We sell to builders of small assembly and inspection machines, who already have their own servo motors and drivers.
They ask for a compact electric linear slider, sold without a motor, to carry a fixture or camera back and forth.

1. Volume is 5,000 a year. Works cost is to be at most €220 each, without the motor.
2. Stroke is 100 mm. The load is 20 kg with the slider level, or 15 kg with it upright.
3. It reaches at least 400 mm/s, and accelerates either load at 15 m/s².
4. It returns to a position within 0.02 mm.
5. The moving plate withstands static moments of 25 N m in pitch and yaw and 45 N m in roll.
6. The customer's 100 W servo gives 0.32 N m at 3,000 rpm, with peaks of 0.95 N m and 4,500 rpm. It is 40 mm square and 120 mm long with its brake. Its face has a 30 mm pilot, 3 mm high, and two M4 screws on a 46 mm circle. The shaft is 8 mm by 25 mm long and bears 78 N sideways.
7. With the motor fitted, it stays within 290 mm long, 120 mm wide and 55 mm high. Without the motor it weighs at most 1.6 kg.
8. It fits existing machine plates: four M4 bolts on 120 x 48 mm, and two 3 mm dowels on the centre line, 100 mm apart and centred in that pattern. On some plates the dowel nearer the drive end sits 45 mm outside the bolts instead.
9. The load attaches with four M5 screws on 45 x 38 mm (along x across) and two 3 mm dowels, 38 mm apart across the middle.
10. If the travel limits fail, running into either end at 300 mm/s with 20 kg does no damage.
11. It works indoors in light dust, to IP30, and has an M4 earth thread.
12. It can be greased without unbolting it from the machine plate.

---

**What the motor can give**

I start with the upright load. 15 kg plus about 0.3 kg of table weighs 150 N, and lifting it at 15 m/s² takes 15.3 × (9.8 + 15) = 380 N. A toothed belt pulling the table directly would be cheap, but a 20-tooth pulley of 3 mm pitch moves 60 mm per turn, so rated torque gives only 0.32 × 2π / 0.06 = 34 N. It would need a reducer, and its stretch works against the 0.02 mm. I take a ball screw.

The lead follows from both ends of the brief. At 4,500 rpm a 5 mm lead gives 375 mm/s, which is too slow. A 12 mm lead at 80% efficiency gives 134 N at rated torque, which does not lift 150 N steadily. A 6 mm lead gives 450 mm/s, 0.32 × 2π / 0.006 × 0.8 = 268 N rated and 796 N peak. The surplus turns the rotor, screw and pulleys. A 10 mm lead would also work, but with only 161 N at rated torque. The screw is a bought 10 mm rolled one; a ground screw would eat into the €220. It does not lock itself, so an upright axis relies on the motor's brake.

**Where the length goes**

The table is 64 mm long, travels 100 mm plus 3 mm of overtravel at each end, and meets a 25 mm buffer at each end. That makes the body 220 mm. With a 10 mm end cap, a 20 mm bearing housing and a 120 mm motor in line, I would be at 370 mm before any coupling. So the motor lies beside the body, facing the drive end, and a 1:1 belt joins the shafts. They are 54 mm apart, which suits a stock 192 mm belt on two 28-tooth 3GT pulleys and leaves the 42 mm motor flange 4 mm outside the line of the body's side.

Peak belt pull is 0.95 N m / 13.4 mm = 71 N. Setting 75 N between the shafts puts 37.5 N in each span, and the return span still holds 2 N at peak. The motor shaft bears 78 N, so the belt is set with a spring balance. The flange slides in slots, 1.5 mm inward and 0.8 mm outward; there is no idler. The motor pulley has no rims, so it passes through the 27 mm opening already fixed to its shaft. If the belt breaks, the motor's brake no longer holds an upright load, so the instructions packed with every slider tell the machine's builder to guard the space under it, and to have it propped before anyone reaches in.

**Guiding inside 55 mm**

A bought full-size 15 mm rail with its block is 24 mm high. Under a 19 mm nut, with a 5.5 mm floor and an 8.5 mm table plate, that is 57 mm before any gaps. Instead the balls run in the body itself: two rows of 4 mm balls, 34 mm apart and 11 mm above the base, on either side of the screw's plane. Fifteen balls lie in each row, and when evenly spaced at least fourteen carry while one is on an entry ramp. Roll is the worst case: 45,000 / 34 / 14 / sin 45° = 134 N on a ball, against an estimated 1,300 N.

Body and table are 6063-T6 extrusions. Each raceway is a hardened 100Cr6 strip with 45° flanks, laid into a broached seat and held by aluminium lips rolled over its edges, with no screws. Form-grinding the grooves after rolling would run more evenly. I broach, harden and polish them beforehand to hold the cost, and pick balls from grades 0.001 mm apart. The balls return through lined passages in the table and acetal caps at its ends.

**Thrust and the ends**

A matched pair of 8 x 22 x 7 angular contact bearings in the drive housing takes the motor's thrust both ways, up to 900 N if the screw is 90% efficient. A shoulder and a screwed retainer clamp the outer rings; a spacer and locknut clamp the inner ones. The far end of the screw only needs steadying, so a resin bush with 0.14 mm of play does. The nut's flange sits in a pocket in the table under two M3 screws, with room to settle on the screw's line before they are tightened.

Hollow polyurethane buffers surround the screw. They must stop the table against peak thrust: 20.3 kg × 15 m/s² = 305 N already needs more than rated torque, so the driver cannot be held to that. The load at 300 mm/s brings 0.9 J, I allow 0.6 J for the rotating parts, and 900 N of thrust adds 0.9 J per millimetre of squeeze. A 20 mm buffer, at an estimated 520 N/mm, would give way by 4.7 mm, but a band holder would strike the clamp screws after 3.7 mm. At 25 mm I estimate 416 N/mm, so 5.6 mm of squeeze absorbs the 6.5 J at 2,330 N, and the holders have 8.7 mm of room. Upright, 15 kg running down takes 6.1 mm and 2,520 N.

On the end cap the blow levers at the M3 screws. A single upper one would bear 2,330 × 23.5 / (18 + 6²/18) = 2,740 N, close to the 2,920 N proof load of class 8.8, and upright it would pass it. So two sit above and one below, and each upper one bears 2,330 × 23.5 / (2 × 18 + 6²/18) = 1,440 N. I specify class 8.8.

End cap, drive housing and belt case are die-cast A380: at 5,000 a year, milling their pockets from solid would cost more than the dies. They carry draft, and are machined only where they mate. Dowels set the cap and housing true to the body. The motor flange is a plain plate with one accurate pilot, so it is milled from bar.

**A slot that must stay shut**

The table's neck needs a 17 mm slot in the top, which an IP30 probe would enter at once. A stainless band, 24 x 0.1 mm, covers it, held down by magnet strips and clamped at both ends. It rises through the table over a resin guide. In its tightest curve, 25 mm, it bends to 195,000 × 0.1 / 50 = 390 MPa, against a yield of some 960 MPa for full-hard 301. Each pass also bends it the other way, to 325 MPa at the crown, so its fatigue life is to be tested; if that is short, the curves must widen. A cover plate closes the channel above it, and moulded holders at both table ends lay it back.

**Assembly and service**

Raceways go in first, then the empty carriage, the balls and the second return cap. Band and cover follow, then the screw from the far end, the housing and its bearings. I tighten the nut through the open far end before the cap goes on. Belt case, flange, motor and belt come last. For greasing, the holders unscrew from their noses, the cover slides out and the band, once unclamped, lifts off; the guide stays shut and the slider stays bolted down. There are no cables or switches inside. Motor leads run outside to the customer's driver.

**Against the list**

- Cost: not costed. The rolled screw, rolled-in raceways, broached grooves, die castings and stock belt parts serve it.
- Stroke: met, 100 mm. Loads of 20 kg level and 15 kg upright: met on thrust and ball load, if the load's centre lies over the table's middle and at most 40 mm above it; higher up, full acceleration passes 25 N m in pitch.
- Speed and acceleration: met, 450 mm/s at the motor's peak speed, and 796 N of peak thrust against 380 N for the load and 200 N for the rotating parts, whose 0.6 J equals 13.3 kg.
- Repeatability: to be tested. The broached guide will run less evenly than a ground one. The nut's play counts too, and the screw's order must limit it.
- Moments: met at the balls, 134 N at worst with one moment at a time; the whole unit is to be tested.
- Motor face: met, 30 mm pilot and two M4 on 46 mm. Shaft load: not shown. The belt setting of 75 N leaves only 3 N below the shaft's limit, which warmth or run-out can use up. It must be measured warm; above 78 N, setting and peak torque must come down.
- Size: met as drawn, 272 mm long over the cover's screw heads, 106 mm wide and 48 mm high, motor included. The table cover can lift 0.1 mm above the table until a workpiece presses it down.
- Mass: met as drawn, on my estimate of 1.43 kg.
- Machine plate and load patterns: met, 120 x 48 mm and 45 x 38 mm with their dowels, including the outer dowel 45 mm beyond the bolts.
- End stops: to be tested. The sums hold at 300 mm/s and peak thrust, with 5.6 mm of squeeze in 8.7 mm of room, but the buffers' stiffness is an estimate. Slowing the rotating parts raises the thrust on nut and bearings to as much as 900 + (2,520 − 1,050) × 13.3 / 28.6 = 1,580 N, with 15 kg running down, to be checked against their static ratings. The stopping rotor also pulls the belt harder than the 71 N of peak torque, so the test has to show that no tooth jumps. I leave 450 mm/s to the driver's limits.
- IP30: to be tested. Earth thread: met, M4 in the end cap; its contact with the anodised body is to be measured. Anodising insulates, so a bare contact face must be specified.
- Greasing in place: met, through the 17 mm slot.

**Open before release**

- The end stops are to be tested at peak thrust and 300 mm/s, with 20 kg level and 15 kg upright, centred 40 mm above the table.
- The cost is to be worked out against the €220, and the other tests named above, the band's fatigue life included, are to be done.

design.py (build123d, millimetres) builds the pieces and their assembly, and ends with product, the parts list, where each made piece names the folder of its shop programs. Its other words: bodies: what moves as one, the first standing still; joins: how the copies of a body hold; joints: a tree, each at 0 in the pose drawn; stops: copies that meet at the end of a range; couples: gears, screws, belts and cables; order: each copy with the way it comes from, and how far; show: about six seconds of the product at work; stands: false if it is held, hung or bolted down; mounted: what a wall, door or bench holds; hosted: borne by the machine named in part_of; bends: pressed aside as the other moves; part_of: the larger machine; in_place: wound, tied or threaded where it sits; carries: the load of its use; yearly: how many are made in a year; spec: the ratings, loads, sizes and flows of such a product; tools: tool points with their payload; unit: two parts of one bought reducer or screw. Part 1 of 2:

FILE: design.py
"""Ball-screw slider, frame size 25, 100 mm stroke, with a belt drive for a motor at its side.

X runs along the body toward the drive end, Z is up from the base, and the motor lies at -Y.
"""

from math import asin, atan2, cos, degrees, radians, sin, tan

from build123d import *


# Travel
stroke = 100
overtravel = 3
stop_reach = 57  # table centre to the end of the body, at either stop
lead = 6
axis_z = 23.5  # screw and motor

# Body
body_length = stroke + 2 * (overtravel + stop_reach)
body_width, body_height = 58, 38.5
step_width, shoulder_z = 38, 23.5
flank_z, flank_depth = (4.5, 20), 1
body_floor, body_wall, body_roof = 5.5, 2.5, 3
slot_width = 17
base_hole_d, base_pitch, base_across, base_from_end = 4.5, 120, 48, 35
base_pin_inset = 10  # a 3 H9 hole and slot for the machine's dowels, inside the bolts
port_y, port_z, port_depth = 23.5, (6, 18), 9  # M3 threads in both ends
end_dowels = [(s * port_y, sum(port_z) / 2) for s in (1, -1)]  # they set housing and end cap true to the guide
magnet_y, magnet_width, magnet_thick, magnet_play, glue_line = 10.5, 2, 1, 0.2, 0.1
strip_length = body_length - 1  # raceways and magnets end short of the faces that are bolted
table_x = body_length - stop_reach - overtravel

# Ball guide: two Gothic-arch rows, each with a return passage in the table. The balls are picked from grades 0.001 apart, for 0.003 of preload
ball_d, ball_y, ball_z = 4, 17, 11
arch_r, contact_angle = 2.1, 45
race_face, race_land, race_back = 0.9, 1.3, 3.3  # across, from the ball's centre
race_half, race_back_half = 2.9, 0.9  # up and down from it
entry_depth, entry_length = 0.3, 1.5  # the ramp that leads the balls into each end of a groove
seat_relief = 0.1  # behind a raceway, which so bears on its two flanks only
lip_gap, lip_half, lip_relief, lip_bite = 0.3, 2.45, 0.8, 0.03  # the lips as rolled shut
lip_reach, lip_play = 0.2, 0.1  # and as extruded, standing straight out
turn_r, passage_d = 4, 4.4
tube_d, tube_play = 6, 0.2  # the resin liner of a return passage
row_count, row_pitch, turn_angles = 15, 4.25, (28, 90, 152)
turn_y = ball_y - turn_r
passage_y = turn_y - turn_r

# Table
table_length, table_width, table_top, table_under = 64, 50, 48, 39.5
work_pitch, work_across = 45, 38  # four M5
pin_d, pin_depth, pin_slot = 3, 3, 4  # 3 H9 hole and slot for the workpiece's dowels
neck_width, table_belly, table_shoulder = 15, 6.2, 34.8
channel_width, channel_floor = 25, 43
cover_thick, cover_seat, cover_width, cover_foot, cover_play = 1.3, 1.5, 26, 27.6, 0.2  # plate over the band, just under the workpiece
insert_length = table_length - 0.4  # the sawn cover, raceways and tubes never stand proud
tape_length, tape_thick = 60, 0.3  # under the cover, where the band arches up against it with about 1 N

# Flanged ball nut: two M3 clamp it with 3,500 N, against 900 N of peak thrust. It has room to settle on the screw's line first
nut_d, nut_length, nut_play, nut_lead_in = 19, 40, 0.5, 0.2
nut_flange_d, nut_flange_thick, nut_ear_r, nut_screw_y, nut_thread = 20, 5, 2.8, 13, 8
nut_slope = asin((nut_flange_d / 2 - nut_ear_r) / nut_screw_y)
pocket_play, screw_way = 0.5, 12.5  # round the sunk flange; the screw's way through the rest of the table

# Bumpers, 95 Shore A, about 416 N/mm: one stops 20 kg from 300 mm/s, against 900 N of peak thrust, within 5.6 mm, at 2,330 N
bumper_length, bumper_base_d, bumper_tip_d = stop_reach - table_length / 2, 22, 18
bumper_rim, bumper_spigot, bumper_squeeze = 2.5, 2.5, 0.2

# Return cap and turn guide
cap_plate, cap_hump_r, cap_hump_half, cap_top = 2.5, 7.8, 4.6, 15.8
cap_screw_y, cap_screw_z, cap_screw_depth = 2.7, 9.6, 6.5
cap_peg_d, cap_peg_y, cap_peg_z, cap_peg_length = 2, 13.5, 16.6, 2
cap_ear, cap_waist = 1.8, (4, 13)  # the plate dips under nut and bumper
scoop_r = 1.6
spool_r, spool_half = 2.5, 3.3
mould_play = 0.2  # round pegs and turn guides

# Seal band and what guides it
band_width, band_thick, band_z = 24, 0.1, 38  # hard-rolled, and so magnetic; 390 MPa in its tightest curve
band_crown, band_foot, band_angle = 45.7, 46, 22  # its rise through the table
band_foot_r, band_crown_r = 25, 30
band_ends = (-9, body_length + 9.5)
band_shoulder = band_foot - (band_crown - band_z) / tan(radians(band_angle))
guide_length, guide_peg_d, guide_peg_x, guide_peg_length = 60, 3, 14, 3
holder_length, holder_nose_width, holder_sweep, holder_wall, holder_blend = 19, 28, 1.8, 1.5, 1
ramp_start, ramp_width, ramp_angle, ramp_flare = 2, 25, 12, 25
holder_screw_y, holder_recess_d = 17, 5.4
holder_grip, holder_thread = 16, 5
holder_sunk = 0.3  # under the table's top, which alone carries the workpiece
holder_top = table_top - holder_sunk
tongue_length, tongue_thick, tongue_play = 1.5, 1.15, 0.15  # it enters the band's channel, under the cover
tongue_z = table_top - cover_seat - tongue_play - tongue_thick
shoe_ribs, shoe_start, shoe_wiper, shoe_gap = (-8, 0, 8), 12, (16.2, 17.2), 0.3
clamp_length, clamp_width, clamp_thick, clamp_screw_y, clamp_from_body = 35, 8, 0.8, 14.5, 5.5

# Die castings
outer_draft, inner_draft, deep_draft, floor_r, cast_stock = 1, 3, 2.5, 0.6, 0.4
end_cap_length, end_cap_wall, end_cap_inset = 10, 3.5, 0.3
end_cap_screws = [(port_y, port_z[1]), (-port_y, port_z[1]), (-port_y, port_z[0])]  # two above, where a bumper's blow levers most
corner_cores, corner_core_depth = [(9.5, 33.5), (-9.5, 33.5)], 5.5  # they keep the corners from being solid
earth_at, earth_depth = (port_y, port_z[0]), 8  # M4
head_recess_d, head_recess_depth = 6.8, 2.8
bush_d, bush_length, bush_press, bush_bore, tail_d = 8, 4, 0.06, 6.1, 5.9  # pressed in, the bore closes to 6.04 and leaves 0.14 of play
bush_sunk = bumper_spigot + 0.5  # behind the bumper
housing_length, housing_r, housing_wall = 20, 2.5, 4
brow_z, brow_x = 36.5, 9  # the slope on the housing's front
notch_width, notch_depth = 45, 10.5
housing_screws = [(s * port_y, z) for s in (1, -1) for z in port_z]
base_pin, base_pin_depth = (housing_length / 2, 0, 0), 4.5  # 3 H9 for the machine's dowel, from the plane of the base
housing_grip = 6.5  # under the heads of its four screws
case_length, case_width, case_height = 19.5, 106, 46.5
case_step, case_wall, case_floor = 5.5, 3, 3.5
case_corner_r = (2.5, 4)  # screw side, motor side
pad_height, pad_gap, pad_width, pad_tall = 2, 20, 45, 43
case_screw_y = 15.5
case_screws = [(s * case_screw_y, axis_z + t * 16) for s in (1, -1) for t in (1, -1)]
case_dowel = end_dowels[1]
dowel_d, dowel_length, dowel_press, dowel_play = 3, 10, 0.02, 0.02  # ISO 2338
dowel_proud = case_floor
dowel_depth = dowel_length - dowel_proud
cover_screws = [(y, axis_z + t * 18.5) for y in (24, -72) for t in (1, -1)]
belt_cover_thick = 1
case_x = body_length + housing_length
case_y = (body_width - case_width) / 2
case_inset = case_length * tan(radians(outer_draft))

# Motor face: 40 mm servo, 30 pilot, two M4 on a 46 circle, shaft 8 x 25
motor_y = -54
flange_size, flange_thick, flange_corner = 42, 11, 3.5
pilot_d, pilot_depth, flange_bore = 30, 3.7, 27
motor_circle, motor_thread_depth, motor_shaft_d = 46, 7, 8
flange_screws = [(y, s * z) for y, z in ((16.5, 8), (-15.5, 10.5)) for s in (1, -1)]  # about the motor's axis, their heads clear of the belt
slack_travel, take_up = 1.5, 0.8  # the motor slides in to free the belt, and out to tension it
pulley_gate, pad_relief, flange_thread_depth = 27, 28, 5.5
flange_x = case_x + case_step - pad_height

# Ball screw and its fixed end, the usual one for an 8 mm support unit
screw_d, journal_d, drive_d, drive_flat = 10, 8, 6, 2.5
collar_d, collar_length, track_r, track_root = 11.5, 4, 1, 8.3
bearing_od, bearing_width, bearing_split, bearing_shoulder, shoulder_bore = 22, 7, 12.5, 3, 17
spacer_length, spacer_bore, locknut_thick = 2.5, 8.1, 4
retainer_d, retainer_thick, retainer_bore, retainer_circle = 36, 3, 17.5, 29
retainer_play, retainer_gap = 0.04, 0.6  # the gap leaves the screws' force on the outer rings, also on the narrowest matched pair of ISO 492
retainer_spigot = housing_length - bearing_shoulder - 2 * bearing_width + retainer_gap
bearing_x = body_length + bearing_shoulder
spacer_x = bearing_x + 2 * bearing_width
drive_x = spacer_x + spacer_length + locknut_thick + 0.5
screw_ends, tail_shoulder = (0.5 - bush_sunk - bush_length, drive_x + 14), -1.5

# Belt stage: two stock 3GT pulleys. The pull is 24 N rated and 71 N peak; 75 N between the shafts keeps the return span taut, within the 78 N that a 100 W servo's shaft bears
belt_pitch, belt_width, belt_back, belt_tooth, tooth_r, tip_r = 3, 6, 1.26, 1.14, 0.85, 0.2
pulley_teeth, pulley_od = 28, 25.98
pulley_root = pulley_od - 2 * belt_tooth
belt_length = pulley_teeth * belt_pitch - 2 * motor_y
teeth_x, teeth_width = case_x + 10.5, 6.8
rim_od, rim_thick = 30, 1
hub_d, set_screw_from_hub, set_screw_length = 20, 3, 6
hub_length = teeth_x - drive_x

clearance = {2.5: 2.9, 3: 3.4}
tap_drill = {2.5: 2.05, 3: 2.5, 4: 3.3, 5: 4.2}
pitches = {2.5: 0.45, 3: 0.5, 4: 0.7, 5: 0.8}
lead_in = 0.3
thread_depth = 6  # of the small screws in the castings


def outline(points, plane=Plane.XY):
    """A face through (u, v) or (u, v, corner radius)."""
    with BuildSketch() as shape:
        Polygon(*[p[:2] for p in points], align=None)
        for p in points:
            if len(p) > 2:
                fillet(shape.vertices().sort_by_distance((*p[:2], 0))[0], p[2])
    return plane * shape.sketch


def symmetric(half):
    return [*half, *[(-u, *rest) for u, *rest in reversed(half)]]


def drafted(sketch, amount, angle, edge_r=0):
    """A prism that narrows from its sketch by the draft angle; edge_r rounds its far end."""
    base = sketch.faces()[0]
    way = base.normal_at() * (1 if amount > 0 else -1)
    with BuildPart() as prism:
        extrude(sketch, amount)
        sides = [f for f in prism.faces() if abs(f.normal_at().dot(way)) < 0.5]
        draft(sides, Plane(base.center(), z_dir=way), angle)
        if edge_r:
            fillet(prism.faces().sort_by(Axis((0, 0, 0), way))[-1].edges(), edge_r)
    return prism.part


def turned(points):
    """A solid of revolution about Z through (radius, z)."""
    with BuildPart() as solid:
        revolve(outline(points, Plane.XZ), Axis.Z)
    return solid.part


def hole(d, depth, point=True, mouth=lead_in):
    """A hole from z = 0 down, with a lead-in and the drill's point."""
    r = d / 2
    top = [(r + mouth, 0), (r, -mouth)] if mouth else [(r, 0)]
    return turned([(0, 0), *top, (r, -depth), (0, -depth - (r * tan(radians(20)) if point else 0))])


def drill_depth(d, depth):
    return depth + 2 * pitches[d]


def tapped(d, depth):
    """A blind thread from z = 0 down, with its tap drill running on."""
    r, core, floor = d / 2, tap_drill[d] / 2, drill_depth(d, depth)
    return turned([(0, 0), (r, 0), (r, -depth), (core, -depth), (core, -floor), (0, -floor - core * tan(radians(20)))])


def facing(way, x, y=0, z=0):
    """A place whose Z axis points along +X (way 1) or -X (way -1)."""
    return Location(Plane((x, y, z), x_dir=(0, way, 0), z_dir=(way, 0, 0)))


def on_face(way, x, spots):
    return [facing(way, x, y, z) for y, z in spots]


def round_axis(circle, angles):
    return [(circle / 2 * cos(radians(a)), circle / 2 * sin(radians(a))) for a in angles]


base_holes = [(body_length - base_from_end - k * base_pitch, s * base_across / 2) for k in (0, 1) for s in (1, -1)]
body_pin_x, body_slot_x = base_holes[0][0] - base_pin_inset, base_holes[-1][0] + base_pin_inset
work_holes = [(s * work_pitch / 2, t * work_across / 2) for s in (1, -1) for t in (1, -1)]
holder_screws = [(s * holder_screw_y, (table_top + table_under) / 2) for s in (1, -1)]
nut_screws = [(s * nut_screw_y, axis_z) for s in (1, -1)]
guide_pegs = [(s * guide_peg_x, 0) for s in (1, -1)]
passages = [(s * passage_y, ball_z) for s in (1, -1)]
cap_screws = [(s * cap_screw_y, cap_screw_z) for s in (1, -1)]
cap_pegs = [(s * cap_peg_y, cap_peg_z) for s in (1, -1)]
retainer_holes = round_axis(retainer_circle, (0, 90, 180, 270))
retainer_screws = [(y, axis_z + z) for y, z in retainer_holes]
motor_holes = round_axis(motor_circle, (135, 315))
arch_shift = (arch_r - ball_d / 2) * sin(radians(contact_angle))


def seat_corners(stock=0):
    """The lower flank of a raceway's seat, across and up from the ball's centre."""
    return [(race_land - lip_play - stock, -race_half - lip_play), (race_back + seat_relief - stock, seat_relief - race_back_half)]


def about_balls(way, lower):
    """Corners under the balls' centre and their mirror image over it, from below; way 1 in the body, -1 in the table."""
    return [(ball_y + way * u, ball_z + v) for u, v in lower + [(u, -v) for u, v in reversed(lower)]]


def race_seat(way, stock, open_lips):
    """A raceway's seat with its two lips, as extruded or as rolled shut."""
    root, bite = -race_half - 0.9, race_face + lip_bite
    mouth, back = seat_corners(stock)
    lip = [(-lip_reach, root), (-lip_reach, mouth[1]), mouth] if open_lips else [(lip_gap, -lip_half), (bite, -lip_half), (bite, -race_half), (race_land, -race_half)]
    return about_balls(way, [(lip_relief, root - 1), (lip_gap, root), *lip, back])


def body_section(stock=0, open_lips=False):
    """The extruded section; stock lies under the base and in the raceways' seats."""
    side, step, recess = body_width / 2, step_width / 2, band_width / 2 + 0.3
    inner, slot, low, high = step - body_wall, slot_width / 2, *flank_z
    magnet, bed = [magnet_y + s * (magnet_width + magnet_play) / 2 for s in (-1, 1)], band_z - magnet_thick - glue_line
    return outline(symmetric([
        (side, -stock, 0.5 + stock), (side, low), (side - flank_depth, low + flank_depth), (side - flank_depth, high - flank_depth), (side, high),
        (side, shoulder_z, 2), (step, shoulder_z, 1), (step, body_height, 3), (recess, body_height), (recess, band_z),
        (magnet[1], band_z), (magnet[1], bed), (magnet[0], bed), (magnet[0], band_z),
        (slot, band_z), (slot, body_height - body_roof, 0.5), (inner, body_height - body_roof, 1), (inner, shoulder_z - 0.5, 2), (ball_y + lip_relief, shoulder_z - 2.5, 2),
        *reversed(race_seat(1, stock, open_lips)), (ball_y + lip_relief, body_floor, 0.5)]), Plane.YZ)


def make_body(open_lips=False):
    with BuildPart() as body:
        extrude(body_section(0, open_lips), body_length)
        with BuildSketch():
            with Locations((body_pin_x, 0)):
                Circle(pin_d / 2)
            with Locations((body_slot_x, 0)):
                SlotOverall(pin_slot, pin_d)
        extrude(amount=pin_depth, mode=Mode.SUBTRACT)
        with Locations([(x, y, shoulder_z) for x, y in base_holes]):
            Hole(base_hole_d / 2, shoulder_z)
        with Locations(on_face(-1, 0, end_cap_screws) + on_face(1, body_length, housing_screws)):
            add(tapped(3, port_depth), mode=Mode.SUBTRACT)
        with Locations(on_face(-1, 0, end_dowels) + on_face(1, body_length, end_dowels)):
            add(hole(dowel_d + dowel_play, dowel_proud + 1), mode=Mode.SUBTRACT)
    return body.part


def race_corners():
    return [(race_face, -race_half), (race_land, -race_half), (race_back, -race_back_half), (race_back, race_back_half), (race_land, race_half), (race_face, race_half)]


def raceway(length):
    """A hardened strip along X, with the balls' centre line as its axis and its back toward +Y."""
    with BuildPart() as strip:
        with BuildSketch(Plane.YZ):
            with Locations((-arch_shift, arch_shift)):
                Circle(arch_r)
            with Locations((-arch_shift, -arch_shift)):
                Circle(arch_r, mode=Mode.INTERSECT)
        groove = extrude(amount=length, mode=Mode.PRIVATE)
        extrude(outline(race_corners(), Plane.YZ), length)
        add(groove, mode=Mode.SUBTRACT)
        for x, way in ((0, 1), (length, -1)):
            with Locations(Location((x, entry_depth, 0), (0, 0, -way * degrees(atan2(entry_depth, entry_length))))):
                Cylinder(ball_d / 2, 4 * entry_length, rotation=(0, 90, 0), mode=Mode.SUBTRACT)
    return strip.part


def make_body_raceway():
    return raceway(strip_length)


def make_table_raceway():
    return raceway(insert_length)


def table_section(stock=0, open_lips=False):
    """The extruded section; stock lies on the top and in the raceways' seats."""
    side, neck, flank, ledge = table_width / 2, neck_width / 2, ball_y - lip_relief - 0.4, table_top - cover_seat
    slope = (cover_foot - cover_width) / 2 / cover_thick
    with BuildSketch() as section:
        add(outline(symmetric([
            (ball_y - lip_relief, table_belly), *race_seat(-1, stock, open_lips), (flank, ball_z + 6), (flank, table_shoulder - 4, 2), (flank - 4, table_shoulder, 2), (neck, table_shoulder, 0.5),
            (neck, table_under, 0.8), (side, table_under, 0.5), (side, table_top + stock, 1 + stock),
            (cover_foot / 2 + cover_play - slope * (cover_seat + stock), table_top + stock), (cover_foot / 2 + cover_play, ledge), (channel_width / 2, ledge), (channel_width / 2, channel_floor, 0.4)])))
        with Locations((0, axis_z)):
            Circle(screw_way / 2, mode=Mode.SUBTRACT)
    return Plane.YZ * section.sketch


def pocket_corners():
    """The pocket that takes and clocks the nut's flange, open through both flanks."""
    r, half, out = nut_flange_d / 2 + pocket_play, nut_ear_r + pocket_play, body_width / 2 - 8
    knee = (r - half * cos(nut_slope)) / sin(nut_slope)
    upper = [(out, half), (knee, half), (0, r / cos(nut_slope), r), (-knee, half), (-out, half)]
    return [(s * y, axis_z + s * z, *rest) for s in (1, -1) for y, z, *rest in upper]


def make_table(open_lips=False):
    end = table_length / 2
    with BuildPart() as table:
        extrude(table_section(0, open_lips), end, both=True)
        with Locations([(x, y, table_top) for x, y in work_holes]):
            add(hole(5, table_top - table_under + 0.5), mode=Mode.SUBTRACT)
        with Locations((0, work_across / 2, table_top)):
            Hole(pin_d / 2, pin_depth)
        with BuildSketch(Plane.XY.offset(table_top)):
            with Locations((0, -work_across / 2)):
                SlotOverall(pin_slot, pin_d, rotation=90)
        extrude(amount=-pin_depth, mode=Mode.SUBTRACT)
        with Locations([(x, y, channel_floor) for x, y in guide_pegs]):
            add(hole(guide_peg_d, guide_peg_length + 1), mode=Mode.SUBTRACT)
        with Locations(on_face(1, end, passages)):
            Hole((tube_d + tube_play) / 2, table_length)
        # The nut goes in from the far end, with its flange flush
        extrude(outline(pocket_corners(), Plane.YZ.offset(-end)), nut_flange_thick, dir=(1, 0, 0), mode=Mode.SUBTRACT)
        with Locations(facing(-1, nut_flange_thick - end, 0, axis_z)):
            add(hole(nut_d + nut_play, nut_length - nut_flange_thick + 1, point=False, mouth=nut_lead_in), mode=Mode.SUBTRACT)
        with Locations(on_face(-1, nut_flange_thick - end, nut_screws)):
            add(tapped(3, nut_thread), mode=Mode.SUBTRACT)
        for way in (1, -1):
            with Locations(on_face(way, way * end, holder_screws)):
                add(tapped(2.5, holder_thread), mode=Mode.SUBTRACT)
            with Locations(on_face(way, way * end, cap_screws)):
                add(tapped(2.5, cap_screw_depth), mode=Mode.SUBTRACT)
            with Locations(on_face(way, way * end, cap_pegs)):
                add(hole(cap_peg_d, cap_peg_length + 1, mouth=0), mode=Mode.SUBTRACT)
    return table.part


def cover_corners():
    return symmetric([(cover_foot / 2, table_top - cover_seat), (cover_width / 2, table_top - cover_seat + cover_thick)])


def make_table_cover():
    with BuildPart() as cover:
        extrude(outline(cover_corners(), Plane.YZ), insert_length / 2, both=True)
    return cover.part


def ball_turn():
    """The room of a U-turn about Z, a little thicker in the middle for draft."""
    r = passage_d / 2
    with BuildPart() as room:
        with BuildSketch(Plane.XZ):
            with BuildLine():
                rim = CenterArc((turn_r, 0), r, -87, 174)
                top = (rim @ 1).Y + (rim @ 1).X * tan(radians(3))
                Polyline(rim @ 1, (0, top), (0, -top), rim @ 0)
            make_face()
        revolve(axis=Axis.Z)
    return room.part


def cap_rooms():
    """What the core forms in a return cap: two U-turns, and the seats of their turn guides."""
    with BuildPart() as rooms:
        with Locations([Location((0, s * turn_y, ball_z), 180) for s in (1, -1)]):
            add(ball_turn())
            Cylinder(spool_r + mould_play / 2, 2 * spool_half + mould_play)
    return rooms.part


def make_return_cap():
    """x = 0 lies on the table's end."""
    side, flank, top = ball_y - lip_gap, ball_y - lip_relief - 0.4, cap_peg_z + cap_ear
    hump = turned([(0, -cap_hump_half), (cap_hump_r, -cap_hump_half + 0.4, 2.5), (cap_hump_r, cap_hump_half - 0.4, 2.5), (0, cap_hump_half)])
    plate = symmetric([(side, table_belly, 0.5), (side, cap_top), (flank, cap_top + 1), (flank, top, 1), (cap_peg_y - cap_ear + 0.3, top, 1), (*cap_waist, 3)])
    with BuildPart() as limits:
        add(drafted(outline(symmetric([(side, 0), (side, axis_z)]), Plane.YZ), 10, outer_draft))
        with Locations(on_face(1, 0, [(ball_y, ball_z), (-ball_y, ball_z)])):
            Cone(scoop_r, scoop_r - 0.15, 10, align=(Align.CENTER, Align.CENTER, Align.MIN))
    with BuildPart() as cap:
        with Locations([Location((0, s * turn_y, ball_z), 180) for s in (1, -1)]):
            add(hump)
        add(limits.part, mode=Mode.INTERSECT)
        add(drafted(outline(plate, Plane.YZ), cap_plate, outer_draft))
        add(cap_rooms(), mode=Mode.SUBTRACT)
        with Locations(on_face(1, cap_plate, cap_screws)):
            Hole(clearance[2.5] / 2, cap_plate)
        with Locations(on_face(-1, 0, cap_pegs)):
            r = (cap_peg_d - mould_play) / 2
            add(turned([(0, 0), (r, 0), (r, cap_peg_length - lead_in), (r - lead_in, cap_peg_length), (0, cap_peg_length)]))
    return cap.part


def make_turn_guide():
    """Half a spool: the inner wall of a U-turn."""
    with BuildPart() as guide:
        with BuildSketch(Plane.XZ):
            Rectangle(spool_r, 2 * spool_half, align=(Align.MIN, Align.CENTER))
            with Locations((turn_r, 0)):
                Circle(passage_d / 2, mode=Mode.SUBTRACT)
        revolve(axis=Axis.Z)
        split(bisect_by=Plane.YZ, keep=Keep.TOP)
    return guide.part


def bumper_core():
    """The screw's way through a bumper, wider at the spigot for draft."""
    return turned([(0, -bumper_spigot), (screw_way / 2 + 0.2, -bumper_spigot), (screw_way / 2, bumper_length), (0, bumper_length)])


def make_bumper():
    """A hollow cone round the screw. z = 0 lies on the housing or the end cap, which grips its spigot."""
    spigot, c = (shoulder_bore + bumper_squeeze) / 2, 0.5
    with BuildPart() as bumper:
        add(turned([(0, -bumper_spigot), (spigot - c, -bumper_spigot), (spigot, c - bumper_spigot), (spigot, 0), (bumper_base_d / 2, 0), (bumper_base_d / 2, bumper_rim), (bumper_tip_d / 2, bumper_length, c), (0, bumper_length)]))
        add(bumper_core(), mode=Mode.SUBTRACT)
    return bumper.part


def band_line(rise, ends):
    """The corners of a line that lies rise above the band's underside, with x from the table's centre."""
    shift = rise * tan(radians(band_angle / 2))
    half = [(band_foot + shift, band_z + rise, band_foot_r - rise), (band_shoulder + shift, band_crown + rise, band_crown_r + rise)]
    return [(ends[1], band_z + rise), *symmetric(half), (ends[0], band_z + rise)]


def make_seal_band():
    """Spring strip, as it lies over the band guide."""
    ends = [x - table_x for x in band_ends]
    with BuildPart() as band:
        extrude(outline(band_line(0, ends) + band_line(band_thick, ends)[::-1], Plane.XZ), band_width / 2, both=True)
    return band.part


def under_band(rise):
    """All that lies under the band, and rise above its underside."""
    with BuildPart() as below:
        extrude(outline(band_line(rise, (-60, 60)) + [(-60, 30), (60, 30)], Plane.XZ), band_width / 2 + 0.1, both=True)
    return below.part


def make_band_guide():
    with BuildPart() as guide:
        add(drafted(outline(symmetric([(guide_length / 2, -band_width / 2, 1), (guide_length / 2, band_width / 2, 1)]), Plane.XY.offset(channel_floor)), 4, outer_draft))
        add(under_band(0), mode=Mode.INTERSECT)
        with Locations([(x, y, channel_floor) for x, y in guide_pegs]):
            r = (guide_peg_d - mould_play) / 2
            add(turned([(0, 0), (r, 0), (r, lead_in - guide_peg_length), (r - lead_in, -guide_peg_length), (0, -guide_peg_length)]))
    return guide.part


def ramp_plane(drop=0):
    return Plane((ramp_start, 0, holder_top - drop), x_dir=(cos(radians(ramp_angle)), 0, -sin(radians(ramp_angle))), z_dir=(sin(radians(ramp_angle)), 0, cos(radians(ramp_angle))))


def shoe_comb(half):
    """The corners along the back of the holder's nose wall and its ribs, from -half to half."""
    wall, rib = shoe_wiper[0], 0.5
    return [(wall, -half), *[p for y in shoe_ribs for p in ((wall, y - rib), (shoe_start, y - rib), (shoe_start, y + rib), (wall, y + rib))], (wall, half)]


def holder_channel():
    """The band's way through a holder, open toward the table, where it passes under the tongue."""
    half, roof = channel_width / 2, holder_top - holder_wall
    with BuildPart() as channel:
        add(drafted(outline([(-2, -half), *shoe_comb(half), (-2, half)], Plane.XY.offset(table_under)), roof - table_under, outer_draft))
        split(bisect_by=ramp_plane(holder_wall), keep=Keep.BOTTOM)
        extrude(outline([(-3, tongue_z), (holder_wall - 0.5, tongue_z, 0.5), (holder_wall, roof + 1), (-3, roof + 1)], Plane.XZ), half, both=True, mode=Mode.SUBTRACT)
    return channel.part


def holder_pins(reach):
    """The two screw holes with their recesses, from the holder's back to x = reach."""
    r, recess, slope = clearance[2.5] / 2, holder_recess_d / 2, tan(radians(0.5))
    with BuildPart() as pins:
        with Locations(on_face(1, 0, holder_screws)):
            add(turned([(0, 0), (r - holder_grip * slope, 0), (r, holder_grip), (recess, holder_grip), (recess + (reach - holder_grip) * slope, reach), (0, reach)]))
    return pins.part


def make_band_holder():
    """x = 0 lies on the table's end. The ribbed shoe in its nose lays the band back onto the magnets."""
    side, nose, high, under = table_width / 2, holder_nose_width / 2, holder_top - table_under, Plane.XY.offset(table_under)
    corner, wall, boss = holder_length - holder_sweep, holder_wall, clearance[2.5] / 2 + holder_wall
    blank = drafted(outline([(0, -side), (corner, -side, 2), (holder_length, -nose), (holder_length, nose), (corner, side, 2), (0, side)], under), high, outer_draft)
    flare = ramp_plane().y_dir * cos(radians(ramp_flare)) - ramp_plane().z_dir * sin(radians(ramp_flare))
    with BuildPart() as cheek:
        add(drafted(outline([(0, 0), (holder_length + holder_sweep * nose / (side - nose), 0), (corner, side, 2), (0, side)], under), high, outer_draft))
        split(bisect_by=Plane((ramp_start, ramp_width / 2, holder_top), z_dir=flare), keep=Keep.TOP)
        fillet([e for e in cheek.edges().group_by(Axis.Z)[-1] if e.center().X > 1], holder_blend)
        add(blank, mode=Mode.INTERSECT)
    with BuildPart() as holder:
        add(blank)
        with Locations((0, 0, table_top)):
            Box(3 * holder_length, holder_nose_width - 0.6, 3 * high, mode=Mode.INTERSECT)
        split(bisect_by=ramp_plane(), keep=Keep.BOTTOM)
        fillet(holder.edges().filter_by(Axis.Y).filter_by(lambda e: e.center().X > corner and e.center().Z > table_under + 1), holder_blend)
        add(cheek.part)
        mirror(cheek.part, Plane.XZ)
        # A seat without draft round each screw sets the holder square on the table's end
        with Locations([(0, y, table_under) for y, _ in holder_screws]):
            Box(wall, 2 * boss, high, align=(Align.MIN, Align.CENTER, Align.MIN))
        add(holder_channel(), mode=Mode.SUBTRACT)
        # Cored from below: deep beside each screw's boss, and shallow under it
        for s in (1, -1):
            for inner, outer, depth in ((holder_screw_y + boss, side - wall, high - wall), (nose, holder_screw_y + boss + 2, (table_top - table_under) / 2 - boss)):
                pocket = [(wall, inner), (holder_grip - wall, inner), (holder_grip - wall, outer), (wall, outer)]
                add(drafted(outline([(x, s * y, 1) for x, y in pocket][::s], under), depth, outer_draft, floor_r), mode=Mode.SUBTRACT)
        shoe = band_width / 2 - 0.2
        extrude(outline([(shoe_wiper[1], -shoe), *shoe_comb(shoe), (shoe_wiper[1], shoe)], under), band_z - table_under)
        with Locations((-table_length / 2, 0, 0)):
            add(under_band(band_thick + shoe_gap), mode=Mode.SUBTRACT)
        half = channel_width / 2 - tongue_play
        tongue = [(0.5, half), (lead_in - tongue_length, half), (-tongue_length, half - lead_in)]
        extrude(outline(tongue + [(x, -y) for x, y in reversed(tongue)], Plane.XY.offset(tongue_z)), tongue_thick, dir=(0, 0, 1))
        add(holder_pins(holder_length), mode=Mode.SUBTRACT)
    return holder.part


def clamp_corners():
    return symmetric([(clamp_width / 2, -clamp_length / 2, 2), (clamp_width / 2, clamp_length / 2, 2)])


def make_band_clamp():
    with BuildPart() as clamp:
        with BuildSketch():
            add(outline(clamp_corners()))
            with Locations((0, clamp_screw_y), (0, -clamp_screw_y)):
                Circle(clearance[3] / 2, mode=Mode.SUBTRACT)
        extrude(amount=clamp_thick)
    return clamp.part


def end_cap_casting():
    """x = 0 lies on the body's far end; the mating face and the top carry stock."""
    side, step, top = body_width / 2 - end_cap_inset + 0.1, step_width / 2, band_z + cast_stock + 0.1
    back, column = Plane.YZ.offset(cast_stock), port_y - 4.2
    with BuildSketch() as pockets:
        add(outline(symmetric([(column, 3.3), (column, 20.5), (step - 2.7, 20.5), (step - 2.7, 28.5)])))
        with Locations((0, axis_z)):
            Circle(bumper_base_d / 2 + 0.3, mode=Mode.SUBTRACT)
            Rectangle(3, 2 * axis_z, mode=Mode.SUBTRACT)
        fillet(pockets.vertices(), 1.1)
    with BuildPart() as cap:
        add(drafted(outline(symmetric([(side, end_cap_inset, 1.5), (side, shoulder_z, 2), (step, shoulder_z, 1), (step, top, 2.5)]), back), -end_cap_length - cast_stock, outer_draft, 0.8))
        for pocket in pockets.faces():
            add(drafted(back * pocket, end_cap_wall - end_cap_length - cast_stock, inner_draft, floor_r), mode=Mode.SUBTRACT)
        with Locations(facing(1, cast_stock, 0, axis_z)):
            wide, r, floor = shoulder_bore / 2 - 0.25, bush_d / 2 - 0.25, bush_sunk + bush_length
            add(turned([(0, 0), (wide, 0), (wide - 0.2, -bush_sunk, floor_r), (r, -bush_sunk), (r - 0.2, -floor, floor_r), (0, -floor)]), mode=Mode.SUBTRACT)
        with Locations(on_face(1, cast_stock, [earth_at, *corner_cores])):
            add(turned([(0, 0), (1.4, 0), (1.1, -corner_core_depth), (0, -corner_core_depth)]), mode=Mode.SUBTRACT)
        with Locations(on_face(-1, -end_cap_length, end_cap_screws)):
            r = head_recess_d / 2
            add(turned([(0, 0), (r, 0), (r - 0.2, -head_recess_depth), (0, -head_recess_depth)]), mode=Mode.SUBTRACT)
    return cap.part


def make_end_cap():
    with BuildPart() as cap:
        add(end_cap_casting())
        split(bisect_by=Plane.YZ, keep=Keep.BOTTOM)
        split(bisect_by=Plane.XY.offset(band_z), keep=Keep.BOTTOM)
        with Locations(on_face(1, 0, end_cap_screws)):
            Hole(clearance[3] / 2, end_cap_length)
        with Locations(facing(1, 0, 0, axis_z)):
            add(hole(shoulder_bore, bush_sunk, point=False), mode=Mode.SUBTRACT)
        with Locations(facing(1, -bush_sunk, 0, axis_z)):
            add(hole(bush_d, bush_length, point=False), mode=Mode.SUBTRACT)
        with Locations(on_face(1, 0, end_dowels)):
            add(hole(dowel_d - dowel_press, dowel_depth + 0.6), mode=Mode.SUBTRACT)
        with Locations(facing(-1, -end_cap_length, *earth_at)):
            Hole(2, earth_depth)
            Hole(tap_drill[4] / 2, end_cap_length)
        with Locations([(-clamp_from_body, s * clamp_screw_y, band_z) for s in (1, -1)]):
            add(tapped(3, thread_depth), mode=Mode.SUBTRACT)
    return cap.part


def notch_corners():
    """The plan of the notch that holds the band clamp; it widens toward the front for draft."""
    front = -3
    mouth = notch_width / 2 + (notch_depth - front) * tan(radians(inner_draft))
    return [(front, -mouth), (notch_depth, -notch_width / 2, housing_r), (notch_depth, notch_width / 2, housing_r), (front, mouth)]


def housing_cores():
    """The cored bearing bore and screw recesses, open to the rear."""
    rear, seat, gap = housing_length + cast_stock, bearing_od / 2 - 0.3, shoulder_bore / 2 - 0.2
    with BuildPart() as cores:
        with Locations(facing(1, 0, 0, axis_z)):
            add(turned([(0, -cast_stock), (gap - 0.2, -cast_stock), (gap, bearing_shoulder + cast_stock), (seat - 0.45, bearing_shoulder + cast_stock), (seat, rear), (0, rear)]))
        with Locations(on_face(1, 0, housing_screws)):
            add(turned([(0, housing_grip), (3, housing_grip), (3.4, rear), (0, rear)]))
    return cores.part


def housing_casting():
    """x = 0 lies on the body's drive end; both ends and the floor of the notch carry stock."""
    side, half = body_width / 2 - case_inset, case_height / 2 - case_inset
    top, rear, deep = axis_z + half, Plane.YZ.offset(housing_length + cast_stock), housing_length + cast_stock - housing_wall
    shallow, boss = housing_length + cast_stock - notch_depth - 3, 3
    with BuildSketch() as low_pockets:
        add(outline([(boss, 3.4), (case_screw_y - 2.4, 3.4), (case_screw_y - 2.4, 10), (19.2, 10), (19.2, axis_z - boss), (boss, axis_z - boss)]))
        with Locations((0, axis_z)):
            Circle(bearing_od / 2 + 2.8, mode=Mode.SUBTRACT)
        fillet(low_pockets.vertices(), 1.4)
    pockets = [
        (low_pockets.sketch, deep),
        (outline([(y, z, 1.35) for y, z in ((13, 26.3), (17.8, 26.3), (17.8, 23), (side - 3, 23), (side - 3, 35), (17.8, 35), (17.8, 30), (13, 30))]), deep),
        (outline([(y, z, 1.2) for y, z in ((12.5, 29), (20, 29), (20, 35.2), (6.5, 35.2))]), housing_length + cast_stock - clamp_from_body - 3.5),
        (outline([(boss, 38, 1.4), (case_screw_y - boss, 38, 1.4), (case_screw_y - boss, top - 3, 1.4), (boss, top - 3, 1.4)]), shallow),
        (outline([(case_screw_y + boss, 37.5, 1.4), (side - 3, 37.5, 1.4), (side - 3, top - 3, 1.4), (case_screw_y + boss, top - 3, 1.4)]), shallow)]
    with BuildPart() as housing:
        add(drafted(outline(symmetric([(side, axis_z - half), (side, top)]), rear), -housing_length - 2 * cast_stock, outer_draft))
        split(bisect_by=Plane((0, 0, brow_z), z_dir=(brow_z - top, 0, brow_x)), keep=Keep.BOTTOM)
        fillet([e for e in housing.edges().filter_by(Axis.Y) if e.center().Z > axis_z and e.center().X < housing_length], housing_r + 0.5)
        fillet([e for e in housing.edges() if abs(e.center().Y) > side - 1 and e.center().X < housing_length], housing_r)
        with BuildPart(mode=Mode.SUBTRACT):
            extrude(outline(notch_corners(), Plane.XY.offset(band_z)), 10)
            split(bisect_by=Plane((0, 0, band_z + 0.2), z_dir=(-tan(radians(inner_draft)), 0, 1)), keep=Keep.TOP)
        add(housing_cores(), mode=Mode.SUBTRACT)
        for shape, depth in pockets:
            core = drafted(rear * shape, -depth, deep_draft, floor_r)
            add(core, mode=Mode.SUBTRACT)
            mirror(core, Plane.XZ, mode=Mode.SUBTRACT)
    return housing.part


def make_drive_housing():
    with BuildPart() as housing:
        add(housing_casting())
        split(bisect_by=Plane.YZ, keep=Keep.TOP)
        split(bisect_by=Plane.YZ.offset(housing_length), keep=Keep.BOTTOM)
        extrude(outline(notch_corners(), Plane.XY.offset(band_z)), 10, mode=Mode.SUBTRACT)
        with Locations(facing(1, housing_length, 0, axis_z)):
            add(hole(bearing_od, housing_length - bearing_shoulder, point=False, mouth=0.5), mode=Mode.SUBTRACT)
        with Locations(on_face(-1, 0, housing_screws)):
            Hole(clearance[3] / 2, housing_length)
        with Locations(facing(-1, 0, 0, axis_z)):
            add(hole(shoulder_bore, bearing_shoulder + 1, point=False), mode=Mode.SUBTRACT)
        with Locations(on_face(-1, 0, end_dowels) + on_face(1, housing_length, end_dowels)):
            add(hole(dowel_d - dowel_press, housing_length / 2 + 1, point=False), mode=Mode.SUBTRACT)
        with Locations(on_face(1, housing_length, case_screws + retainer_screws)):
            add(tapped(3, thread_depth), mode=Mode.SUBTRACT)
        with Locations([(clamp_from_body, s * clamp_screw_y, band_z) for s in (1, -1)]):
            add(tapped(3, thread_depth), mode=Mode.SUBTRACT)
        with Locations(Location(base_pin, (180, 0, 0))):
            add(hole(pin_d, base_pin_depth, mouth=0), mode=Mode.SUBTRACT)
    return housing.part


def case_corners():
    near, far, half = body_width / 2, body_width / 2 - case_width, case_height / 2
    return [(near, axis_z - half, case_corner_r[0]), (near, axis_z + half, case_corner_r[0]), (far, axis_z + half, case_corner_r[1]), (far, axis_z - half, case_corner_r[1])]


def case_room():
    """The inside of the belt case with its two openings, open to the rear."""
    rear, boss = Plane.YZ.offset(case_length + cast_stock), 3.4
    near, far, half = body_width / 2 - case_wall, body_width / 2 - case_width + case_wall - 0.5, case_height / 2 - case_wall
    (a, high), (b, _) = cover_screws[0], cover_screws[2]
    high -= axis_z + boss
    upper = [(near, high, 1), (a - boss, high, boss), (a - boss, half, 1), (b + boss, half, 1), (b + boss, high, boss), (far, high, 1)]
    deep = [(a - boss, half, 1), (-body_width / 2 + case_wall + 0.5, half, 2)]
    with BuildPart() as room:
        for corners, floor in ((upper, case_step + case_floor), (upper[:2] + deep, case_floor)):
            add(drafted(outline([(y, axis_z + z, r) for y, z, r in corners] + [(y, axis_z - z, r) for y, z, r in reversed(corners)], rear), floor - case_length - cast_stock, deep_draft, floor_r))
        with Locations(facing(1, -cast_stock, 0, axis_z)):
            Cone(retainer_d / 2 - 0.6, retainer_d / 2 - 0.35, case_floor + cast_stock, align=(Align.CENTER, Align.CENTER, Align.MIN))
        with BuildSketch(Plane.YZ.offset(case_step + case_floor), mode=Mode.PRIVATE) as gate:
            with Locations((motor_y, axis_z)):
                Circle(pulley_gate / 2 + 0.25)
        add(drafted(gate.sketch, -case_floor, 4))
    return room.part


def case_casting():
    """x = 0 lies on the drive housing; that face, the rim and the two motor pads carry stock."""
    side = body_width / 2 - case_inset
    with BuildSketch() as pads:
        with Locations((motor_y + 0.5, axis_z)):
            Rectangle(pad_width, pad_tall)
            Rectangle(pad_gap, pad_tall, mode=Mode.SUBTRACT)
        fillet(pads.vertices().group_by(Axis.X)[0] + pads.vertices().group_by(Axis.X)[-1], 3)
        fillet(pads.vertices().filter_by(lambda v: abs(abs(v.X - motor_y - 0.5) - pad_gap / 2) < 0.01), 1.5)
        with Locations((motor_y, axis_z)):
            Circle(pad_relief / 2, mode=Mode.SUBTRACT)
    with BuildPart() as case:
        add(drafted(outline(case_corners(), Plane.YZ.offset(case_length + cast_stock)), -case_length - 2 * cast_stock, outer_draft))
        extrude(outline([(case_step, -side - 0.1), (-1, -side + 0.1), (-1, -case_width), (case_step, -case_width)]), 2 * axis_z, mode=Mode.SUBTRACT)
        for pad in pads.faces():
            add(drafted(Plane.YZ.offset(case_step) * pad, -pad_height - cast_stock, inner_draft))
        add(case_room(), mode=Mode.SUBTRACT)
    return case.part


def make_belt_case():
    with BuildPart() as case:
        add(case_casting())
        split(bisect_by=Plane.YZ.offset(case_length), keep=Keep.BOTTOM)
        split(bisect_by=Plane.YZ, keep=Keep.TOP)
        with BuildSketch(Plane.YZ.offset(case_step - pad_height)):
            with Locations((motor_y, axis_z)):
                Rectangle(pad_width + 3, case_height)
        extrude(amount=-1, mode=Mode.SUBTRACT)
        with Locations(facing(-1, 0, 0, axis_z)):
            add(hole(retainer_d, case_floor + 0.5, point=False, mouth=0.4), mode=Mode.SUBTRACT)
        with Locations(on_face(-1, 0, case_screws)):
            Hole(clearance[3] / 2, case_floor + 0.5)
        with Locations(facing(-1, 0, *case_dowel)):
            Hole(dowel_d / 2, case_floor + 0.5)
        with BuildSketch(Plane.YZ):
            with Locations([(motor_y + y + (slack_travel - take_up) / 2, axis_z + z) for y, z in flange_screws]):
                SlotCenterToCenter(slack_travel + take_up, clearance[3])
        extrude(amount=case_step + case_floor + 0.5, mode=Mode.SUBTRACT)
        with Locations(on_face(1, case_length, cover_screws)):
            add(tapped(2.5, thread_depth), mode=Mode.SUBTRACT)
    return case.part


def make_belt_cover():
    """Flat, with its x along the product's Y and its y along Z."""
    with BuildPart() as cover:
        with BuildSketch():
            add(outline(case_corners()))
            with Locations(cover_screws):
                Circle(clearance[2.5] / 2, mode=Mode.SUBTRACT)
        extrude(amount=belt_cover_thick)
    return cover.part


def make_motor_flange():
    """z = 0 lies on the case's pads, and the motor bolts to z = flange_thick."""
    with BuildPart() as flange:
        with BuildSketch() as square:
            Rectangle(flange_size, flange_size)
            chamfer(square.vertices(), flange_corner)
            Circle(flange_bore / 2, mode=Mode.SUBTRACT)
        extrude(amount=flange_thick)
        with Locations((0, 0, flange_thick)):
            add(hole(pilot_d, pilot_depth, point=False), mode=Mode.SUBTRACT)
        with Locations([(u, v, flange_thick) for u, v in motor_holes]):
            add(tapped(4, motor_thread_depth), mode=Mode.SUBTRACT)
        with Locations([Location((-y, z, 0), (180, 0, 0)) for y, z in flange_screws]):
            add(tapped(3, flange_thread_depth), mode=Mode.SUBTRACT)
    return flange.part


def make_bearing_retainer():
    """z = 0 faces the housing. The spigot clamps the outer rings, and the rim is the belt case's pilot."""
    rim, spigot, bore, c = (retainer_d - retainer_play) / 2, (bearing_od - retainer_play) / 2, retainer_bore / 2, lead_in
    with BuildPart() as retainer:
        add(turned([(bore, -retainer_spigot), (spigot - c, -retainer_spigot), (spigot, c - retainer_spigot), (spigot, 0), (rim, 0), (rim, retainer_thick - c), (rim - c, retainer_thick), (bore, retainer_thick)]))
        with Locations(retainer_holes):
            Hole(clearance[3] / 2)
    return retainer.part


def ring(outside, bore, length, edge=0):
    with BuildPart() as tube:
        with BuildSketch():
            Circle(outside / 2)
            Circle(bore / 2, mode=Mode.SUBTRACT)
        extrude(amount=length)
        if edge:
            chamfer(tube.edges().filter_by(GeomType.CIRCLE).group_by(SortBy.RADIUS)[-1], edge)
    return tube.part


def make_return_tube():
    return ring(tube_d, passage_d, insert_length)


def make_spacer():
    return ring(collar_d, spacer_bore, spacer_length)


# Bought parts


def set_screw_places(radius):
    """Two radial places on a pulley's hub, a quarter turn apart, with Z outward."""
    return [Location(Plane((radius * u, radius * v, set_screw_from_hub - hub_length), z_dir=(u, v, 0))) for u, v in ((0, 1), (1, 0))]


def pulley(bore, flanged):
    """Round 3GT grooves with rounded tips. z = 0 is where the teeth begin; the hub lies below it."""
    with BuildPart() as wheel:
        with BuildSketch() as teeth:
            Circle(pulley_od / 2)
            with PolarLocations(pulley_root / 2 + 2 * tooth_r, pulley_teeth):
                SlotCenterToCenter(2 * tooth_r, 2 * tooth_r, mode=Mode.SUBTRACT)
            fillet(teeth.vertices().filter_by(lambda v: Vector(v).length > pulley_od / 2 - 0.01), tip_r)
        extrude(amount=teeth_width)
        Cylinder(hub_d / 2, hub_length, align=(Align.CENTER, Align.CENTER, Align.MAX))
        if flanged:
            with Locations((0, 0, -rim_thick / 2), (0, 0, teeth_width + rim_thick / 2)):
                Cylinder(rim_od / 2, rim_thick)
        with Locations(Location((0, 0, -hub_length), (180, 0, 0))):
            add(hole(bore, 2 * (hub_length + teeth_width)), mode=Mode.SUBTRACT)
        with Locations(set_screw_places(hub_d / 2)):
            add(hole(3, hub_d / 2, point=False, mouth=0), mode=Mode.SUBTRACT)
    return wheel.part


def make_screw_pulley():
    return pulley(drive_d, True)


def make_motor_pulley():
    """Without flanges, so that it comes through the motor flange and the case already fixed to the motor."""
    return pulley(motor_shaft_d, False)


def make_belt():
    """About the screw's axis, with the motor's at x = motor_y."""
    land, centre, r = pulley_od / 2, pulley_root / 2 + tooth_r, tooth_r - 0.03
    step, wrap = 360 / pulley_teeth, pulley_teeth // 4
    places = [Location((0, 0), k * step) for k in range(-wrap, wrap + 1)] + [Location((motor_y, 0), 180 + k * step) for k in range(-wrap, wrap + 1)]
    places += [Location((-k * belt_pitch, 0), a) for k in range(1, -motor_y // belt_pitch) for a in (90, -90)]
    with BuildPart() as belt:
        with BuildSketch():
            with Locations((motor_y / 2, 0)):
                SlotCenterToCenter(-motor_y, 2 * (land + belt_back))
                SlotCenterToCenter(-motor_y, 2 * land, mode=Mode.SUBTRACT)
            with Locations([place * Pos(centre, 0) for place in places]):
                Circle(r)
        extrude(amount=belt_width)
    return belt.part


def make_ball_screw():
    """Along Z, with z as the product's x."""
    (tail, end), c = screw_ends, lead_in
    centre = track_root / 2 + track_r
    with BuildPart() as track:
        with BuildLine() as helix:
            Helix(lead, lead, centre)
        with BuildSketch(Plane.XZ):
            with Locations((centre, 0)):
                Circle(track_r)
        sweep(path=helix.line, is_frenet=True)
    with BuildPart() as shaft:
        add(turned([
            (0, tail), (tail_d / 2 - c, tail), (tail_d / 2, tail + c), (tail_d / 2, tail_shoulder), (screw_d / 2 - 1, tail_shoulder), (screw_d / 2, tail_shoulder + 1), (screw_d / 2, bearing_x - collar_length),
            (collar_d / 2, bearing_x - collar_length), (collar_d / 2, bearing_x), (journal_d / 2, bearing_x), (journal_d / 2, drive_x - c), (journal_d / 2 - c, drive_x),
            (drive_d / 2 - 0.005, drive_x), (drive_d / 2 - 0.005, end - c), (drive_d / 2 - c, end), (0, end)]))
        for k in range(-1, (bearing_x - collar_length) // lead - 1):
            with Locations(Location((0, 0, (k + 0.5) * lead), 90)):
                add(track.part, mode=Mode.SUBTRACT)
        with Locations((0, drive_flat, drive_x + 0.5)):
            Box(drive_d, drive_d, end - drive_x, align=(Align.CENTER, Align.MIN, Align.MIN), mode=Mode.SUBTRACT)
    return shaft.part


def make_ball_nut():
    """Along Z, from the outer face of its oval flange."""
    r, c = nut_flange_d / 2, 0.5
    tip, crown = r / sin(nut_slope), r / cos(nut_slope)
    with BuildPart() as nut:
        extrude(outline([(tip, 0, nut_ear_r), (0, crown, r), (-tip, 0, nut_ear_r), (0, -crown, r)]), nut_flange_thick)
        add(turned([(0, 0), (nut_d / 2, 0), (nut_d / 2, nut_length - c), (nut_d / 2 - c, nut_length), (0, nut_length)]))
        Hole((screw_d + 0.1) / 2)
        with Locations([(y, 0) for y, _ in nut_screws]):
            Hole(clearance[3] / 2)
    return nut.part


def make_tail_bush():
    """As sold, before it is pressed in."""
    with BuildPart() as bush:
        add(ring(bush_d + bush_press, bush_bore, bush_length))
        chamfer(bush.edges().filter_by(GeomType.CIRCLE), lead_in)
    return bush.part


def screw(d, length, head, drive):
    """A screw with its bearing face at z = 0; head lists (radius, z) from the shank upward."""
    top, c = head[-1][1], 0.12 * d
    with BuildPart() as fastener:
        add(turned([(0, -length), (d / 2 - c, -length), (d / 2, c - length), *head, (0, top)]))
        if drive:
            with BuildSketch(Plane.XY.offset(top)):
                RegularPolygon(drive / 2, 6, major_radius=False)
            extrude(amount=-0.4 * d, mode=Mode.SUBTRACT)
        else:
            for angle in (0, 90):
                extrude(outline(symmetric([(0.15 * d, top - 0.55 * d), (0.5 * d, top)]), Plane.XZ.rotated((0, 0, angle))), 0.11 * d, both=True, mode=Mode.SUBTRACT)
    return fastener.part


def pan_screw(d, length):
    r, high = {2.5: (2.5, 2.1), 3: (2.8, 2.4)}[d]
    return screw(d, length, [(d / 2, 0), (r, 0), (r, high - 0.5, 0.8), (d / 2, high)], None)


def cap_screw(d, length):
    r = {2.5: 2.25, 3: 2.75}[d]
    return screw(d, length, [(d / 2, 0), (r, 0), (r, 0.9 * d), (r - 0.1 * d, d)], d - 0.5)


def button_screw(d, length):
    r, high = {2.5: (2.35, 1.4), 3: (2.85, 1.65)}[d]
    return screw(d, length, [(d / 2, 0), (r, 0), (r, 0.7 * high, 0.7 * high), (d / 2 - 0.2, high)], d - 1)


def make_locknut():
    with BuildPart() as nut:
        with BuildSketch():
            RegularPolygon(6.5, 6, major_radius=False)
        extrude(amount=locknut_thick)
        add(turned([(journal_d / 2, 0), (6.4, 0), (7.6, 0.8), (7.6, locknut_thick - 0.8), (6.4, locknut_thick), (journal_d / 2, locknut_thick)]), mode=Mode.INTERSECT)
    return nut.part


def make_dowel():
    r, c = dowel_d / 2, lead_in
    return turned([(0, 0), (r - c, 0), (r, c), (r, dowel_length - c), (r - c, dowel_length), (0, dowel_length)])


def make_slide_tape():
    with BuildPart() as tape:
        Box(tape_length, band_width, tape_thick, align=(Align.CENTER, Align.CENTER, Align.MAX))
    return tape.part


def make_magnet_strip():
    with BuildPart() as strip:
        Box(strip_length, magnet_width, magnet_thick, align=(Align.MIN, Align.CENTER, Align.MIN))
    return strip.part

def ball_places():
    """From the table's centre: the two loaded rows, the two return rows, and the U-turns at +X and at -X."""
    rows = [((k - (row_count - 1) / 2) * row_pitch, s * y, ball_z) for y in (ball_y, passage_y) for s in (1, -1) for k in range(row_count)]
    turns = [(way * (table_length / 2 + turn_r * sin(radians(a))), s * (turn_y + turn_r * cos(radians(a))), ball_z) for way in (1, -1) for s in (1, -1) for a in turn_angles]
    return rows + turns


if __name__ == "__main__":
    carriage = Pos(table_x, 0, 0)
    table_ends = [carriage * Rot(0, 0, a) * Pos(table_length / 2, 0, 0) for a in (0, 180)]
    clamps = [Pos(x, 0, band_z + band_thick) for x in (-clamp_from_body, body_length + clamp_from_body)]
    strip_x, insert_x = (body_length - strip_length) / 2, table_x - insert_length / 2
    on_screw, on_motor = facing(1, teeth_x, 0, axis_z), facing(1, teeth_x, motor_y, axis_z)
    body_raceway, table_raceway, magnet_strip = make_body_raceway(), make_table_raceway(), make_magnet_strip()
    return_cap, return_tube, turn_guide, band_holder = make_return_cap(), make_return_tube(), make_turn_guide(), make_band_holder()
    band_clamp, bumper, dowel, ball = make_band_clamp(), make_bumper(), make_dowel(), Sphere(ball_d / 2)
    inner_ring, outer_ring = ring(bearing_split, journal_d, bearing_width), ring(bearing_od, bearing_split + 0.1, bearing_width, 0.3)
    set_screw, nut_screw = screw(3, set_screw_length, [(1.5, 0)], 1.5), cap_screw(3, 12)
    clamp_screw, end_cap_screw, holder_screw = pan_screw(3, 6), pan_screw(3, 14), pan_screw(2.5, 20)
    return_screw, housing_screw, case_screw = cap_screw(2.5, 8), cap_screw(3, 14), cap_screw(3, 8)
    retainer_screw, flange_screw, cover_screw = button_screw(3, 8), button_screw(3, 10), button_screw(2.5, 6)
    assembly = Compound(children=[
        make_body(),  # Body-1
        *[Location((strip_x, s * ball_y, ball_z), (90 - s * 90, 0, 0)) * body_raceway for s in (1, -1)],  # Body raceway
        *[Pos(strip_x, s * magnet_y, band_z - magnet_thick - glue_line / 2) * magnet_strip for s in (1, -1)],  # Magnet strip
        make_end_cap(),  # End cap-1
        facing(-1, -bush_sunk, 0, axis_z) * make_tail_bush(),  # Tail bush-1
        *[place * end_cap_screw for place in on_face(-1, head_recess_depth - end_cap_length, end_cap_screws)],  # End cap screw
        Pos(body_length, 0, 0) * make_drive_housing(),  # Drive housing-1
        *[place * dowel for place in on_face(1, -dowel_depth, end_dowels) + on_face(1, body_length - dowel_proud, end_dowels) + on_face(1, case_x - dowel_depth, [case_dowel])],  # Dowel
        *[facing(way, x, 0, axis_z) * bumper for way, x in ((-1, body_length), (1, 0))],  # Bumper
        *[place * housing_screw for place in on_face(1, body_length + housing_grip, housing_screws)],  # Housing screw
        *[facing(1, bearing_x + k * bearing_width, 0, axis_z) * outer_ring for k in (0, 1)],  # Bearing outer ring
        *[facing(1, bearing_x + k * bearing_width, 0, axis_z) * inner_ring for k in (0, 1)],  # Bearing inner ring
        facing(1, case_x + retainer_gap, 0, axis_z) * make_bearing_retainer(),  # Bearing retainer-1
        *[place * retainer_screw for place in on_face(1, case_x + retainer_gap + retainer_thick, retainer_screws)],  # Retainer screw
        facing(1, 0, 0, axis_z) * make_ball_screw(),  # Ball screw-1
        facing(1, spacer_x, 0, axis_z) * make_spacer(),  # Spacer-1
        facing(1, spacer_x + spacer_length, 0, axis_z) * make_locknut(),  # Locknut-1
        on_screw * make_screw_pulley(),  # Screw pulley-1
        *[on_screw * set_screw_places(r + set_screw_length)[k] * set_screw for k, r in enumerate((drive_flat, drive_d / 2))],  # Set screw
        on_motor * make_motor_pulley(),  # Motor pulley-1
        *[on_motor * place * set_screw for place in set_screw_places(motor_shaft_d / 2 + set_screw_length)],  # Set screw
        on_screw * Pos(0, 0, (teeth_width - belt_width) / 2) * make_belt(),  # Belt-1
        Pos(case_x, 0, 0) * make_belt_case(),  # Belt case-1
        *[place * case_screw for place in on_face(1, case_x + case_floor, case_screws)],  # Case screw
        facing(-1, flange_x, motor_y, axis_z) * make_motor_flange(),  # Motor flange-1
        *[facing(1, case_x + case_step + case_floor, motor_y + y, axis_z + z) * flange_screw for y, z in flange_screws],  # Flange screw
        facing(1, case_x + case_length) * make_belt_cover(),  # Belt cover-1
        *[place * cover_screw for place in on_face(1, case_x + case_length + belt_cover_thick, cover_screws)],  # Cover screw
        carriage * make_table(),  # Table-1
        *[Location((insert_x, s * ball_y, ball_z), (90 + s * 90, 0, 0)) * table_raceway for s in (1, -1)],  # Table raceway
        *[place * return_tube for place in on_face(1, insert_x, passages)],  # Return tube
        facing(1, table_x - table_length / 2, 0, axis_z) * make_ball_nut(),  # Ball nut-1
        *[place * nut_screw for place in on_face(-1, table_x - table_length / 2, nut_screws)],  # Nut screw
        *[carriage * Pos(place) * ball for place in ball_places()],  # Ball
        *[end * return_cap for end in table_ends],  # Return cap
        *[end * Pos(0, s * turn_y, ball_z) * turn_guide for end in table_ends for s in (1, -1)],  # Turn guide
        *[end * place * return_screw for end in table_ends for place in on_face(1, cap_plate, cap_screws)],  # Return cap screw
        carriage * make_band_guide(),  # Band guide-1
        carriage * make_table_cover(),  # Table cover-1
        carriage * Pos(0, 0, table_top - cover_seat) * make_slide_tape(),  # Slide tape-1
        *[end * band_holder for end in table_ends],  # Band holder
        *[end * place * holder_screw for end in table_ends for place in on_face(1, holder_grip, holder_screws)],  # Holder screw
        carriage * make_seal_band(),  # Seal band-1
        *[place * band_clamp for place in clamps],  # Band clamp
        *[place * Pos(0, s * clamp_screw_y, clamp_thick) * clamp_screw for place in clamps for s in (1, -1)],  # Clamp screw
    ])


def copies(name, first, last=None):
    """Name-1 to Name-first, or Name-first to Name-last."""
    return [f"{name}-{k}" for k in (range(first, last + 1) if last else range(1, first + 1))]


def made(name, material, finish, **more):
    return {name: {"folder": name.lower().replace(" ", "_"), "material": material, "finish": finish, **more}}


def put(what, way, travel):
    return {"put": [what] if isinstance(what, str) else what, "from": way, "travel": travel}


ahead, behind, above, below, left, right = [1, 0, 0], [-1, 0, 0], [0, 0, 1], [0, 0, -1], [0, 1, 0], [0, -1, 0]
anodised, coated, resin = "#d4d5d7 anodised aluminium", "#8f9092 paint", "#dcdcdc plastic"
ball_screw_unit = "rolled ball screw 10 x 6 with flanged nut and machined ends"
bearing_unit = "angular contact ball bearing 708A 8x22x7, of a matched DB pair"
row_balls, turn_balls = 4 * row_count, 2 * len(turn_angles)


def stock_pulley(bore, kind, grams):
    z = set_screw_from_hub - hub_length
    threads = [{"male": False, "d": 3, "pitch": pitches[3], "from": [u * hub_d / 2, v * hub_d / 2, z], "to": [u * bore / 2, v * bore / 2, z]} for u, v in ((0, 1), (1, 0))]
    return {"bought": f"timing pulley 3GT, {pulley_teeth} teeth, for a {belt_width} mm belt, bore {bore}, {kind}", "material": "aluminium", "finish": anodised, "grams": grams, "threads": threads}


def loaded_cap(k, inside):
    """A return cap with its balls and turn guides, which grease holds."""
    first = row_balls + (k - 1) * turn_balls + 1
    balls = [put([f"Ball-{first + n}", f"Ball-{first + n + len(turn_angles)}"], inside, 12) for n in (1, 0, 2)]
    return {"group": f"return cap {k}", "steps": [{"put": [f"Return cap-{k}"]}, *balls, put(copies("Turn guide", 2 * k - 1, 2 * k), inside, 10)]}


# The slider is sold without a motor, and has no supply, cable or board of its own: motor, brake, encoder and stop circuit are the user's.
product = {
    "name": "Ball-screw slider, size 25, side drive, without motor",
    "yearly": 5000,
